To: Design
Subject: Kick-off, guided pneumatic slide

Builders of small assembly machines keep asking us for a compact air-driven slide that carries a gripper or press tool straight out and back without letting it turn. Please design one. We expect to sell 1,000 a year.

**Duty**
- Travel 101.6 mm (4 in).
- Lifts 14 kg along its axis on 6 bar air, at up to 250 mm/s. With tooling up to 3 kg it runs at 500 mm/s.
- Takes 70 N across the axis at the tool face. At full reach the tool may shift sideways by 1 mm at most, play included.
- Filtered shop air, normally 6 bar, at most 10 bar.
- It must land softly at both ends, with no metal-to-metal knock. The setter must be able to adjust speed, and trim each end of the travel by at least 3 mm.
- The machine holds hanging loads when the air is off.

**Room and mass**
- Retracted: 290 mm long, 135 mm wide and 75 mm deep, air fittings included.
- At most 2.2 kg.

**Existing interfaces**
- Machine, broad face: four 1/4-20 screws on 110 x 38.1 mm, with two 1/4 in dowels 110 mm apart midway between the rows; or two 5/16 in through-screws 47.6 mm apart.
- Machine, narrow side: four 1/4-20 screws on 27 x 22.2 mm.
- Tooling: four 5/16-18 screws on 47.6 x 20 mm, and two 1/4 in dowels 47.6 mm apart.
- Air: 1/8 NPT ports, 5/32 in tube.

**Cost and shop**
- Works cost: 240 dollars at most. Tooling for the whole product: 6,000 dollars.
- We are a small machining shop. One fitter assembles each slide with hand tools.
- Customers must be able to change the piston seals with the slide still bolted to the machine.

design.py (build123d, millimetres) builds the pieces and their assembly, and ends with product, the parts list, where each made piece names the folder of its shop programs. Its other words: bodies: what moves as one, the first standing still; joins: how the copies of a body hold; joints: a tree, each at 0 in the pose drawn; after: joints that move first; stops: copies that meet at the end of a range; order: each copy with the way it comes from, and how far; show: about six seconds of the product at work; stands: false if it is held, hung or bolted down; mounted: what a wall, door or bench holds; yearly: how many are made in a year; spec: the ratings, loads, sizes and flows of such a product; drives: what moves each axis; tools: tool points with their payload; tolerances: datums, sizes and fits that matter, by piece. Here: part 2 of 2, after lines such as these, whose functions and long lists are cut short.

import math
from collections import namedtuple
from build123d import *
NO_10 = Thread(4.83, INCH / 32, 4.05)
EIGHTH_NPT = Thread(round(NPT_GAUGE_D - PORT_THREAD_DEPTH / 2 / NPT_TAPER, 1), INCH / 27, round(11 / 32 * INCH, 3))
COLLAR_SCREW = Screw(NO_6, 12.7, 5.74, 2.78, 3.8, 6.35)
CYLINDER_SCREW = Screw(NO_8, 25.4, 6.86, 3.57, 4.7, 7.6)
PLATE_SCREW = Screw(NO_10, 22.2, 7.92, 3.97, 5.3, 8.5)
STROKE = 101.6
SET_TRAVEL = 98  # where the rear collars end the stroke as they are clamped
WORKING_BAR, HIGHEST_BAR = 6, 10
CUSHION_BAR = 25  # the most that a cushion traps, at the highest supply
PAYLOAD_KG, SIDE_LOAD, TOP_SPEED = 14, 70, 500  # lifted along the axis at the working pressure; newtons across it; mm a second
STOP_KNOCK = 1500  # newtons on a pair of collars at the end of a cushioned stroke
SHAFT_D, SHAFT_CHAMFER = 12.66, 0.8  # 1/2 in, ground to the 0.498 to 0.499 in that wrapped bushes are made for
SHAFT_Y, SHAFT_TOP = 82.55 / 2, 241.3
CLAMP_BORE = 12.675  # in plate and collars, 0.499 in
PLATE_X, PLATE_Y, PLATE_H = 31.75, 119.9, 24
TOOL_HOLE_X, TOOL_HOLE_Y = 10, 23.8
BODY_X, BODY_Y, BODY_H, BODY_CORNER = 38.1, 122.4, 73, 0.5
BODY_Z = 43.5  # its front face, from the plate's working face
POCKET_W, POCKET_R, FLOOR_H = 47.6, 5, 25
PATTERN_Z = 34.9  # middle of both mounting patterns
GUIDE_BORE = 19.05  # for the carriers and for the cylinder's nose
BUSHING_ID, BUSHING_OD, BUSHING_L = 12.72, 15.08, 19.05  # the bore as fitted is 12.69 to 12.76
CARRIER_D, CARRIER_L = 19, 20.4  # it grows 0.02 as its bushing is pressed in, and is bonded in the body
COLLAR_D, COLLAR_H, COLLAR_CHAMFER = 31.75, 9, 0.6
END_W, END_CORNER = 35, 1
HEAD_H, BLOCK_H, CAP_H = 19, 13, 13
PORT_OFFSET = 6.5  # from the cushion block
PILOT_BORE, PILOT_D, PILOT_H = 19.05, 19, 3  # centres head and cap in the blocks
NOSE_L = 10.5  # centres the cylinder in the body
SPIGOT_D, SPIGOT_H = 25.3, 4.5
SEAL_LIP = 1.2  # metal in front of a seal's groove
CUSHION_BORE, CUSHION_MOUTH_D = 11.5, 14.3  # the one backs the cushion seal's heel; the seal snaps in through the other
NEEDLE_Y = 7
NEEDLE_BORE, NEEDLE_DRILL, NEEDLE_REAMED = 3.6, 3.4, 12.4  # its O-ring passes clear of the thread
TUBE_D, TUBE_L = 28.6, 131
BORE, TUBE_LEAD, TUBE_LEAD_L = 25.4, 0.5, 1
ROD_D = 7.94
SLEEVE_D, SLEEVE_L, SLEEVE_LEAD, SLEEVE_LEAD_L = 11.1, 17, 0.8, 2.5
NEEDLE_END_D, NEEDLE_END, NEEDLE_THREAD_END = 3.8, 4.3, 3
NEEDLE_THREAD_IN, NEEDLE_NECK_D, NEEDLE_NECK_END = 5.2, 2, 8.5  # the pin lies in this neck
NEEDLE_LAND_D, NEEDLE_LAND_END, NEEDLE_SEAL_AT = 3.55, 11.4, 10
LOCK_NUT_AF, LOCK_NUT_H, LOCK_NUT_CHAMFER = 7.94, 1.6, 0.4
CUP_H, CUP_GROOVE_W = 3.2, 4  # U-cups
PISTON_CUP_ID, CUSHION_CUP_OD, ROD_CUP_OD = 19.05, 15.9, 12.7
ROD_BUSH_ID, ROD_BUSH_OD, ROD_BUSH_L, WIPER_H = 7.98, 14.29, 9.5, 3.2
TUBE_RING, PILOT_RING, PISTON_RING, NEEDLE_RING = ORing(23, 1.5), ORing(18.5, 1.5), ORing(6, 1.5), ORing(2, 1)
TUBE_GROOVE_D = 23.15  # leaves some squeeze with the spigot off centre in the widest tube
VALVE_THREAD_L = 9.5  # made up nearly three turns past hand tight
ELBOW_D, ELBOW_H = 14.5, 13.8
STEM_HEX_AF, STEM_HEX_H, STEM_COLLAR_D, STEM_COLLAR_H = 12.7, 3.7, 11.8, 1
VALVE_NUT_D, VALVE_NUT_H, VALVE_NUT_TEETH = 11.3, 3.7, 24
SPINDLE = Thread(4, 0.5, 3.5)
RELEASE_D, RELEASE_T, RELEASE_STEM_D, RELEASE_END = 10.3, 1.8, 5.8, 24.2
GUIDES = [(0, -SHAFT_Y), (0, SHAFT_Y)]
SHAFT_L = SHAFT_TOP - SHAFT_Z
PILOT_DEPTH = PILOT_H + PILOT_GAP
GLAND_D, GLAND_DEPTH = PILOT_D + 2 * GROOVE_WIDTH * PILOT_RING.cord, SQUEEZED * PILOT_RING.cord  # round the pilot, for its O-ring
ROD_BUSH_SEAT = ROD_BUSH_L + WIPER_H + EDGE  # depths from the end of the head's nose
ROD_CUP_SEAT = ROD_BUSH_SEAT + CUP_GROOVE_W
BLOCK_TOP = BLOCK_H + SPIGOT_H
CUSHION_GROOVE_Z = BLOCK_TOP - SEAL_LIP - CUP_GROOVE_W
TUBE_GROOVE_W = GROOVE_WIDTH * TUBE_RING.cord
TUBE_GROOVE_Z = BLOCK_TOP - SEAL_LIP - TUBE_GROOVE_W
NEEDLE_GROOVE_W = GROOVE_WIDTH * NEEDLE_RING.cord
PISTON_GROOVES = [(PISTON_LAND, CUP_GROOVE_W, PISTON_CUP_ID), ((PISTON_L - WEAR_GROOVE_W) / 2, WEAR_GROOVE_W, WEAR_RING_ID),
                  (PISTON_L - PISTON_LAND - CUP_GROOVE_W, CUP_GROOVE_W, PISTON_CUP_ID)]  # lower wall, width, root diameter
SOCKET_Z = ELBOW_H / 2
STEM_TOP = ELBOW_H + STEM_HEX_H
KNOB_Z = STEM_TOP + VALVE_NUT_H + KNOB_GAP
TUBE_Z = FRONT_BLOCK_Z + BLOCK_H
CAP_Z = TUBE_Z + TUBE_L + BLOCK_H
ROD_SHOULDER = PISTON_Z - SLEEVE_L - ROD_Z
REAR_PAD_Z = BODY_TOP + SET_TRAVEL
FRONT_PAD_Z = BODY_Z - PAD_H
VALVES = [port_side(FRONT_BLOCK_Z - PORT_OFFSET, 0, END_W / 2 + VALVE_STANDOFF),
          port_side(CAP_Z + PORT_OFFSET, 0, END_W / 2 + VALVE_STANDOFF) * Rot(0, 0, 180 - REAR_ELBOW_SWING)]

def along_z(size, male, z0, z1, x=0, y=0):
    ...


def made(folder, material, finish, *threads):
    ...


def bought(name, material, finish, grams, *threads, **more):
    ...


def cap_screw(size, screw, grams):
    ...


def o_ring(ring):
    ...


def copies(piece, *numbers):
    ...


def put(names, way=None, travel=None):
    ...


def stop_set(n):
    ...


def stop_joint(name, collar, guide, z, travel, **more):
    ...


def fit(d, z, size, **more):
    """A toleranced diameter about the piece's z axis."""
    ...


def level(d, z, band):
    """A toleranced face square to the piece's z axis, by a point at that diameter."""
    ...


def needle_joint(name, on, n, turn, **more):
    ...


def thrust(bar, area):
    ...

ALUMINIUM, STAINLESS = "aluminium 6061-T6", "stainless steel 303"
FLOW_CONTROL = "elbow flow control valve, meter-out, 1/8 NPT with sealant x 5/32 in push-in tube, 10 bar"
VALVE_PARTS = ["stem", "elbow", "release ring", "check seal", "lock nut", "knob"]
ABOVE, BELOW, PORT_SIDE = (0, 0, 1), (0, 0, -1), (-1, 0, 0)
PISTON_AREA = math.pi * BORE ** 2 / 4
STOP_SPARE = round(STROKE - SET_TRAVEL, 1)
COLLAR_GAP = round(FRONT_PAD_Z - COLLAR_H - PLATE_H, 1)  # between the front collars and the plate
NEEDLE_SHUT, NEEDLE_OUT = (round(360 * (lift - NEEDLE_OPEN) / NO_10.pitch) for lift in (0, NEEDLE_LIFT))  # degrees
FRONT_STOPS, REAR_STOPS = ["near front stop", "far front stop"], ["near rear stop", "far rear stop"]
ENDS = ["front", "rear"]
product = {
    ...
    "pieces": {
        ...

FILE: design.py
        "Cushion needle": made("cushion_needle", STAINLESS, "stainless steel", along_z(NO_10, True, -NEEDLE_THREAD_IN, NEEDLE_THREAD_END)),
        "Guide bushing": bought("wrapped composite bush 1/2 x 19/32 x 3/4 in", "bronze strip with PTFE lining", "#4a2a20 bronze", 7.5),
        "Retaining ring": bought("two-turn spiral retaining ring for a 7/8 in bore", "spring steel", "steel", 0.8, flexible=True),
        "Rod bush": bought("sintered bronze bush 5/16 x 9/16 x 3/8 in", "sintered bronze, oil-soaked", "bronze", 7),
        "Rod seal": bought("U-cup rod seal 5/16 x 1/2 x 1/8 in, nitrile 80 Shore A, 35 bar", "rubber NBR", "black rubber", 0.2),
        "Rod wiper": bought("press-in rod wiper 5/16 x 9/16 x 1/8 in, with a steel ring in its jacket", "rubber NBR", "black rubber", 0.8),
        "Piston seal": bought("U-cup piston seal 3/4 x 1 x 1/8 in, nitrile 80 Shore A, 35 bar", "rubber NBR", "black rubber", 0.6),
        "Cushion seal": bought("U-cup cushion seal 7/16 x 5/8 x 1/8 in, polyurethane 85 Shore A, 35 bar", "TPU", "black rubber", 0.3),
        "Wear ring": bought("split piston wear ring 7/8 x 1 x 1/8 in", "acetal (POM)", "white plastic", 0.5, flexible=True),
        "Tube O-ring": o_ring(TUBE_RING),
        "Pilot O-ring": o_ring(PILOT_RING),
        "Piston O-ring": o_ring(PISTON_RING),
        "Needle O-ring": o_ring(NEEDLE_RING),
        "Needle pin": bought("slotted spring pin 1/16 x 1/2 in, ASME B18.8.2", "stainless steel 420", "stainless steel", 0.1, flexible=True),
        "Needle lock nut": bought("thin hexagon lock nut #10-32, 5/16 in across flats", STAINLESS, "stainless steel", 0.5,
                                  along_z(NO_10, False, 0, LOCK_NUT_H)),
        "Collar screw": cap_screw("#6-32 x 1/2 in", COLLAR_SCREW, 1.5),
        "Cylinder screw": cap_screw("#8-32 x 1 in", CYLINDER_SCREW, 3.4),
        "Pinch screw": cap_screw("#10-32 x 7/8 in", PLATE_SCREW, 4.4),
        "Rod screw": cap_screw("#10-32 x 7/8 in", PLATE_SCREW, 4.4),
        "Flow control stem": bought(FLOW_CONTROL, "brass", "nickel", 11, along_z(EIGHTH_NPT, True, -STEM_COLLAR_H, -VALVE_THREAD_L),
                                   along_z(SPINDLE, False, ELBOW_H, STEM_TOP)),
        "Flow control elbow": bought(FLOW_CONTROL, "PBT", "#d6d3c6 plastic", 2.8),
        "Flow control release ring": bought(FLOW_CONTROL, "acetal (POM)", "#f07a1a plastic", 0.3),
        "Flow control check seal": bought(FLOW_CONTROL, "rubber NBR", "black rubber", 0.1),
        "Flow control lock nut": bought(FLOW_CONTROL, "brass", "nickel", 2.5, along_z(SPINDLE, False, STEM_TOP, STEM_TOP + VALVE_NUT_H)),
        "Flow control knob": bought(FLOW_CONTROL, "brass", "#d6d3c6 matt nickel", 2, along_z(SPINDLE, True, ELBOW_H, KNOB_Z)),
        "Label": bought("self-adhesive polyester label 1/2 x 1 in", "PET", "#b4b5ba plastic", 0.05),
    },
    "bodies": {
        "frame": ["Body-1"],
        "slide": ["Tool plate-1", *copies("Guide shaft", 1, 2), *copies("Pinch screw", 1, 2), "Rod screw-1", "Piston rod-1",
                  "Cushion sleeve-1", "Piston O-ring-1", "Piston-1", *copies("Piston seal", 1, 2), "Wear ring-1", "Cushion spear-1"],
        **{name: stop_set(n) for n, name in enumerate(FRONT_STOPS + REAR_STOPS, 1)},
        **{f"{end} needle": [f"Cushion needle-{n}", f"Needle O-ring-{n}"] for n, end in enumerate(ENDS, 1)},
        **{f"{end} lock nut": [f"Needle lock nut-{n}"] for n, end in enumerate(ENDS, 1)},
    },
    "joins": [
        *[[f"Guide bushing-{n}", f"Bushing carrier-{n}", "press"] for n in (1, 2, 3, 4)],
        *[[f"Bushing carrier-{n}", "Body-1", "glue"] for n in (1, 2, 3, 4)],  # retaining compound, which cures with the shafts in place
        *[[f"Retaining ring-{n}", "Body-1", "snap"] for n in (1, 2, 3, 4)],
        ["Rod bush-1", "Front head-1", "press"],
        ["Rod wiper-1", "Front head-1", "press"],
        *[[f"Needle pin-{n}", f"Cushion block-{n}", "press"] for n in (1, 2)],
        *[[f"Tie rod-{n}", "Front head-1", "glue"] for n in (1, 2, 3, 4)],  # thread lock, so that the nut comes off and the rod stays
        ["Label-1", "Body-1", "glue"],
        ["Cushion spear-1", "Piston rod-1", "glue"],  # thread lock, which also seals the thread
        *[["Tool plate-1", f"Guide shaft-{n}", "clamp"] for n in (1, 2)],
    ],
    # The stroke is the one driven axis; the other joints are settings. Slid back from where they are clamped, the rear collars free all of it.
    # Each pad only grips its shaft, and is slid up to its collar by hand; the two are listed as one body
    "joints": [
        {"name": "stroke", "type": "slide", "on": "frame", "moves": "slide", "at": [0, 0, BODY_Z], "axis": BELOW,
         "range": [0, STROKE], "after": dict.fromkeys(REAR_STOPS, STOP_SPARE)},
        *[stop_joint(name, n, n, FRONT_PAD_Z, [-COLLAR_GAP, SET_TRAVEL], after={"stroke": SET_TRAVEL}) for n, name in enumerate(FRONT_STOPS, 1)],
        *[stop_joint(name, n + 2, n, REAR_PAD_Z, [-SET_TRAVEL, SHAFT_TOP - REAR_PAD_Z], comes_out=True) for n, name in enumerate(REAR_STOPS, 1)],
        *[needle_joint(f"{end} needle", "frame", n, [NEEDLE_SHUT, NEEDLE_OUT], after={f"{end} lock nut": -NEEDLE_SHUT})
          for n, end in enumerate(ENDS, 1)],
        # The lock nuts have their working range here; with the elbows swivelled aside, they come off too
        *[needle_joint(f"{end} lock nut", f"{end} needle", n, [0, 360]) for n, end in enumerate(ENDS, 1)],
    ],
    "stops": [
        {"joint": "stroke", "at": 0, "between": ["Shock pad-1", "Body-1"]},
        {"joint": "stroke", "at": STROKE, "between": ["Shock pad-3", "Body-1"]},
        *[{"joint": name, "at": -COLLAR_GAP, "between": [f"Stop collar-{n}", "Tool plate-1"]} for n, name in enumerate(FRONT_STOPS, 1)],
        *[{"joint": name, "at": SET_TRAVEL, "between": [f"Shock pad-{n}", "Body-1"]} for n, name in enumerate(FRONT_STOPS, 1)],
        *[{"joint": name, "at": -SET_TRAVEL, "between": [f"Shock pad-{n}", "Body-1"]} for n, name in enumerate(REAR_STOPS, 3)],
        *[{"joint": f"{end} needle", "at": NEEDLE_SHUT, "between": [f"Cushion needle-{n}", f"Cushion block-{n}"]} for n, end in enumerate(ENDS, 1)],
        *[{"joint": f"{end} needle", "at": NEEDLE_OUT, "between": [f"Cushion needle-{n}", f"Needle pin-{n}"]} for n, end in enumerate(ENDS, 1)],
    ],
    # The only supply is air, 1.4 to 10 bar, from the machine's 5/2 valve: the rear port extends, the front port retracts.
    # The slide has no cable, board, sensor or brake. Rated and peak are the thrust outward; inward it is a tenth less.
    # The cushions take 0.5 J, so full load and top speed don't go together: 14 kg up to 250 mm/s, 3 kg at 500.
    "drives": [{"joint": "stroke", "by": ["Cylinder tube-1", "Piston-1"], "rated": thrust(WORKING_BAR, PISTON_AREA),
                "peak": thrust(HIGHEST_BAR, PISTON_AREA), "speed": TOP_SPEED, "brake": False}],
    "tools": [{"on": "Tool plate-1", "at": [0, 0, 0], "payload_kg": PAYLOAD_KG}],
    # Tightening in N m: collar screws 2.6, pinch screws 4.2, flow controls 4, rod and cylinder screws 2, spear 1.5, tie rod nuts 1, tie rods 0.4.
    # Each screw is tightened at its step. The nose centres the cylinder; the rod finds its place in the plate with the slide retracted.
    "order": [
        *[{"group": f"bearing {n}", "steps": [put(f"Bushing carrier-{n}"), put(f"Guide bushing-{n}", way, 25)]}
          for n, way in ((1, ABOVE), (2, ABOVE), (3, BELOW), (4, BELOW))],
        *[step for n, way in ((1, ABOVE), (2, BELOW)) for step in (
            {"group": f"needle {n}", "steps": [put(f"Cushion needle-{n}"), put(f"Needle O-ring-{n}", (1, 0, 0), 8)]},
            {"group": f"block {n}", "steps": [put(f"Cushion block-{n}"), put(f"Cushion seal-{n}", way, 8), put(f"Tube O-ring-{n}", way, 6),
                                              put(f"@needle {n}", PORT_SIDE, 16), put(f"Needle pin-{n}", [-v for v in way], 12),
                                              put(f"Needle lock nut-{n}", PORT_SIDE, 8)]})],
        {"group": "piston", "steps": [put("Piston-1"), put("Wear ring-1", ABOVE, 15), put("Piston seal-1", BELOW, 10),
                                      put("Piston seal-2", ABOVE, 10), put("Piston O-ring-1", BELOW, 5)]},
        {"group": "rod", "steps": [put("Piston rod-1"), put("Cushion sleeve-1", ABOVE, 50), put("@piston", ABOVE, 35),
                                   put("Cushion spear-1", ABOVE, 15)]},
        {"group": "cap", "steps": [put("Rear cap-1"), put("Pilot O-ring-2", BELOW, 6)]},
        {"group": "cylinder", "steps": [
            put("Front head-1"), put("Rod seal-1", BELOW, 20), put("Rod bush-1", BELOW, 15), put("Rod wiper-1", BELOW, 6),
            put("Pilot O-ring-1", ABOVE, 6), put("@block 1", ABOVE, 10), put(copies("Tie rod", 1, 2, 3, 4), ABOVE, 25),
            put("@rod", ABOVE, 240), put("Cylinder tube-1", ABOVE, 160), put("@block 2", ABOVE, 30), put("@cap", ABOVE, 14),
            put(copies("Tie rod nut", 1, 2, 3, 4), ABOVE, 12)]},
        {"group": "carriage", "steps": [
            put("Tool plate-1"), put(copies("Guide shaft", 1, 2), ABOVE, 25), put(copies("Pinch screw", 1, 2), PORT_SIDE, 32),
            put(copies("Stop collar", 1, 2), ABOVE, 220), put(copies("Collar screw", 1, 2), PORT_SIDE, 28),
            put(copies("Shock pad", 1, 2), ABOVE, 210)]},
        put("Body-1"),
        put("@bearing 1", BELOW, 28), put("@bearing 2", BELOW, 28), put(copies("Retaining ring", 1, 2), BELOW, 6),
        put("@bearing 3", ABOVE, 28), put("@bearing 4", ABOVE, 28), put(copies("Retaining ring", 3, 4), ABOVE, 6),
        put("@cylinder", ABOVE, 100),
        put(copies("Cylinder screw", 1, 2, 3, 4), BELOW, 40),
        put("@carriage", BELOW, 205),
        put("Rod screw-1", BELOW, 35),
        put(copies("Shock pad", 3, 4), ABOVE, 30),
        put(copies("Stop collar", 3, 4), ABOVE, 24),
        put(copies("Collar screw", 3, 4), PORT_SIDE, 28),
        *[put([f"Flow control {part}-{n}" for part in VALVE_PARTS], PORT_SIDE, 12) for n in (1, 2)],
        put("Label-1", (0, 1, 0), 5),
    ],
    "show": [
        {"move": {"stroke": SET_TRAVEL}, "seconds": 1},
        {"move": {"stroke": 0}, "seconds": 1},
        {"move": dict.fromkeys(REAR_STOPS, STOP_SPARE), "seconds": 0.6},
        {"move": {"stroke": STROKE}, "seconds": 1.4},
        {"move": {"stroke": 0}, "seconds": 1.4},
        {"move": dict.fromkeys(REAR_STOPS, 0), "seconds": 0.6},
    ],
    "tolerances": {
        "Body": {"general": "ISO 2768-mK", "datums": [[0, TOOL_HOLE_Y, 0], [*GUIDES[0], BODY_H / 2], [*GUIDES[1], BODY_H / 2]],
                 "features": [*[{"at": [*guide, BODY_H / 2], "size": "H7", "position": 0.03, "ra": 0.8} for guide in GUIDES],
                              fit(GUIDE_BORE, FLOOR_H / 2, "H7", position=0.03),
                              {"at": [BODY_X / 2, 0, FLOOR_H / 2], "place": 0.03}, {"at": [0, -BODY_Y / 2, PATTERN_Z], "place": 0.05}]},
        "Tool plate": {"general": "ISO 2768-mK", "features": [{"at": [*guide, PLATE_H / 2], "size": "H7", "position": 0.03} for guide in GUIDES]},
        "Guide shaft": {"features": [fit(SHAFT_D, SHAFT_L / 2, "h6", ra=0.4)]},
        "Stop collar": {"features": [fit(CLAMP_BORE, COLLAR_H / 2, "H7")]},
        "Bushing carrier": {"features": [fit(BUSHING_OD, -CARRIER_L / 2, "H7"), fit(CARRIER_D, -CARRIER_L / 2, "h7")]},
        "Front head": {"features": [fit(ROD_BUSH_OD, ROD_BUSH_SEAT / 2 - NOSE_L, "H7"), fit(ROD_CUP_OD, ROD_CUP_SEAT - CUP_H / 2 - NOSE_L, "H9"),
                                    fit(PILOT_D, -NOSE_L / 2, "h8"), fit(PILOT_D, HEAD_H + PILOT_H / 2, "h8")]},
        "Rear cap": {"features": [fit(PILOT_D, -PILOT_H / 2, "h8")]},
        "Cushion block": {"datums": [[(END_W + GLAND_D) / 4, 0, 0], [PILOT_BORE / 2, 0, (GLAND_DEPTH + PILOT_DEPTH) / 2]],
                          "features": [fit(PILOT_BORE, (GLAND_DEPTH + PILOT_DEPTH) / 2, "H8"), fit(SPIGOT_D, BLOCK_TOP - SEAL_LIP * 2 / 3, "h8"),
                                       fit(TUBE_GROOVE_D, TUBE_GROOVE_Z + TUBE_GROOVE_W / 2, "h9"),
                                       fit(CUSHION_CUP_OD, CUSHION_GROOVE_Z + CUP_H / 2, "H10"), fit(CUSHION_BORE, BLOCK_H / 2, "H11"),
                                       {"at": [NEEDLE_SEAL_AT - END_W / 2, NEEDLE_Y, BLOCK_H / 2], "d": NEEDLE_BORE, "size": "H8", "ra": 0.8},
                                       level((PILOT_BORE + GLAND_D) / 2, GLAND_DEPTH, 0.03)]},
        "Cylinder tube": {"datums": [[(BORE + TUBE_D) / 4 + TUBE_LEAD / 2, 0, 0]],
                          "features": [fit(BORE, TUBE_L / 2, "H9", ra=0.4), level((BORE + TUBE_D) / 2 + TUBE_LEAD, TUBE_L, 0.1)]},
        "Piston rod": {"features": [fit(ROD_D, ROD_SHOULDER / 2, "h7", ra=0.2)]},
        "Piston": {"features": [fit(root_d, z + width / 2, "h9") for z, width, root_d in PISTON_GROOVES]},
        **{plug: {"features": [fit(SLEEVE_D, SLEEVE_L / 2, "h9", ra=0.8)]} for plug in ("Cushion sleeve", "Cushion spear")},
        "Cushion needle": {"features": [fit(NEEDLE_RING.bore, -NEEDLE_SEAL_AT, "h9"),
                                        fit(NEEDLE_LAND_D, -(NEEDLE_SEAL_AT + NEEDLE_GROOVE_W / 2 + NEEDLE_LAND_END) / 2, "h9")]},
    },
    "stands": False,
    "mounted": ["Body-1"],
    "spec": {
        "grams": 1800,
        "flows": [{"of": "air", "bar": HIGHEST_BAR, "in": list((valve * Pos(RELEASE_END - 1, 0, SOCKET_Z)).position), "out": chamber}
                  for valve, chamber in zip(VALVES, ([(BORE + ROD_D) / 4, 0, TUBE_Z + TUBE_L / 2], [0, 0, CAP_Z + PORT_OFFSET]))],
        "loads": [{"on": "Tool plate-1", "newtons": SIDE_LOAD, "way": [1, 0, 0], "at": [0, 0, 0]},
                  {"on": "Tool plate-1", "newtons": thrust(HIGHEST_BAR, PISTON_AREA), "way": ABOVE, "at": [0, 0, 0]},
                  *[{"on": f"Stop collar-{n}", "newtons": STOP_KNOCK / 2, "way": ABOVE} for n in (3, 4)],
                  {"in": "Cylinder tube-1", "bar": CUSHION_BAR}],
        "mates": [["Front head-1", "1/8 NPT"], ["Rear cap-1", "1/8 NPT"], ["Body-1", "1/4-20"], ["Tool plate-1", "5/16-18"]],
    },
}
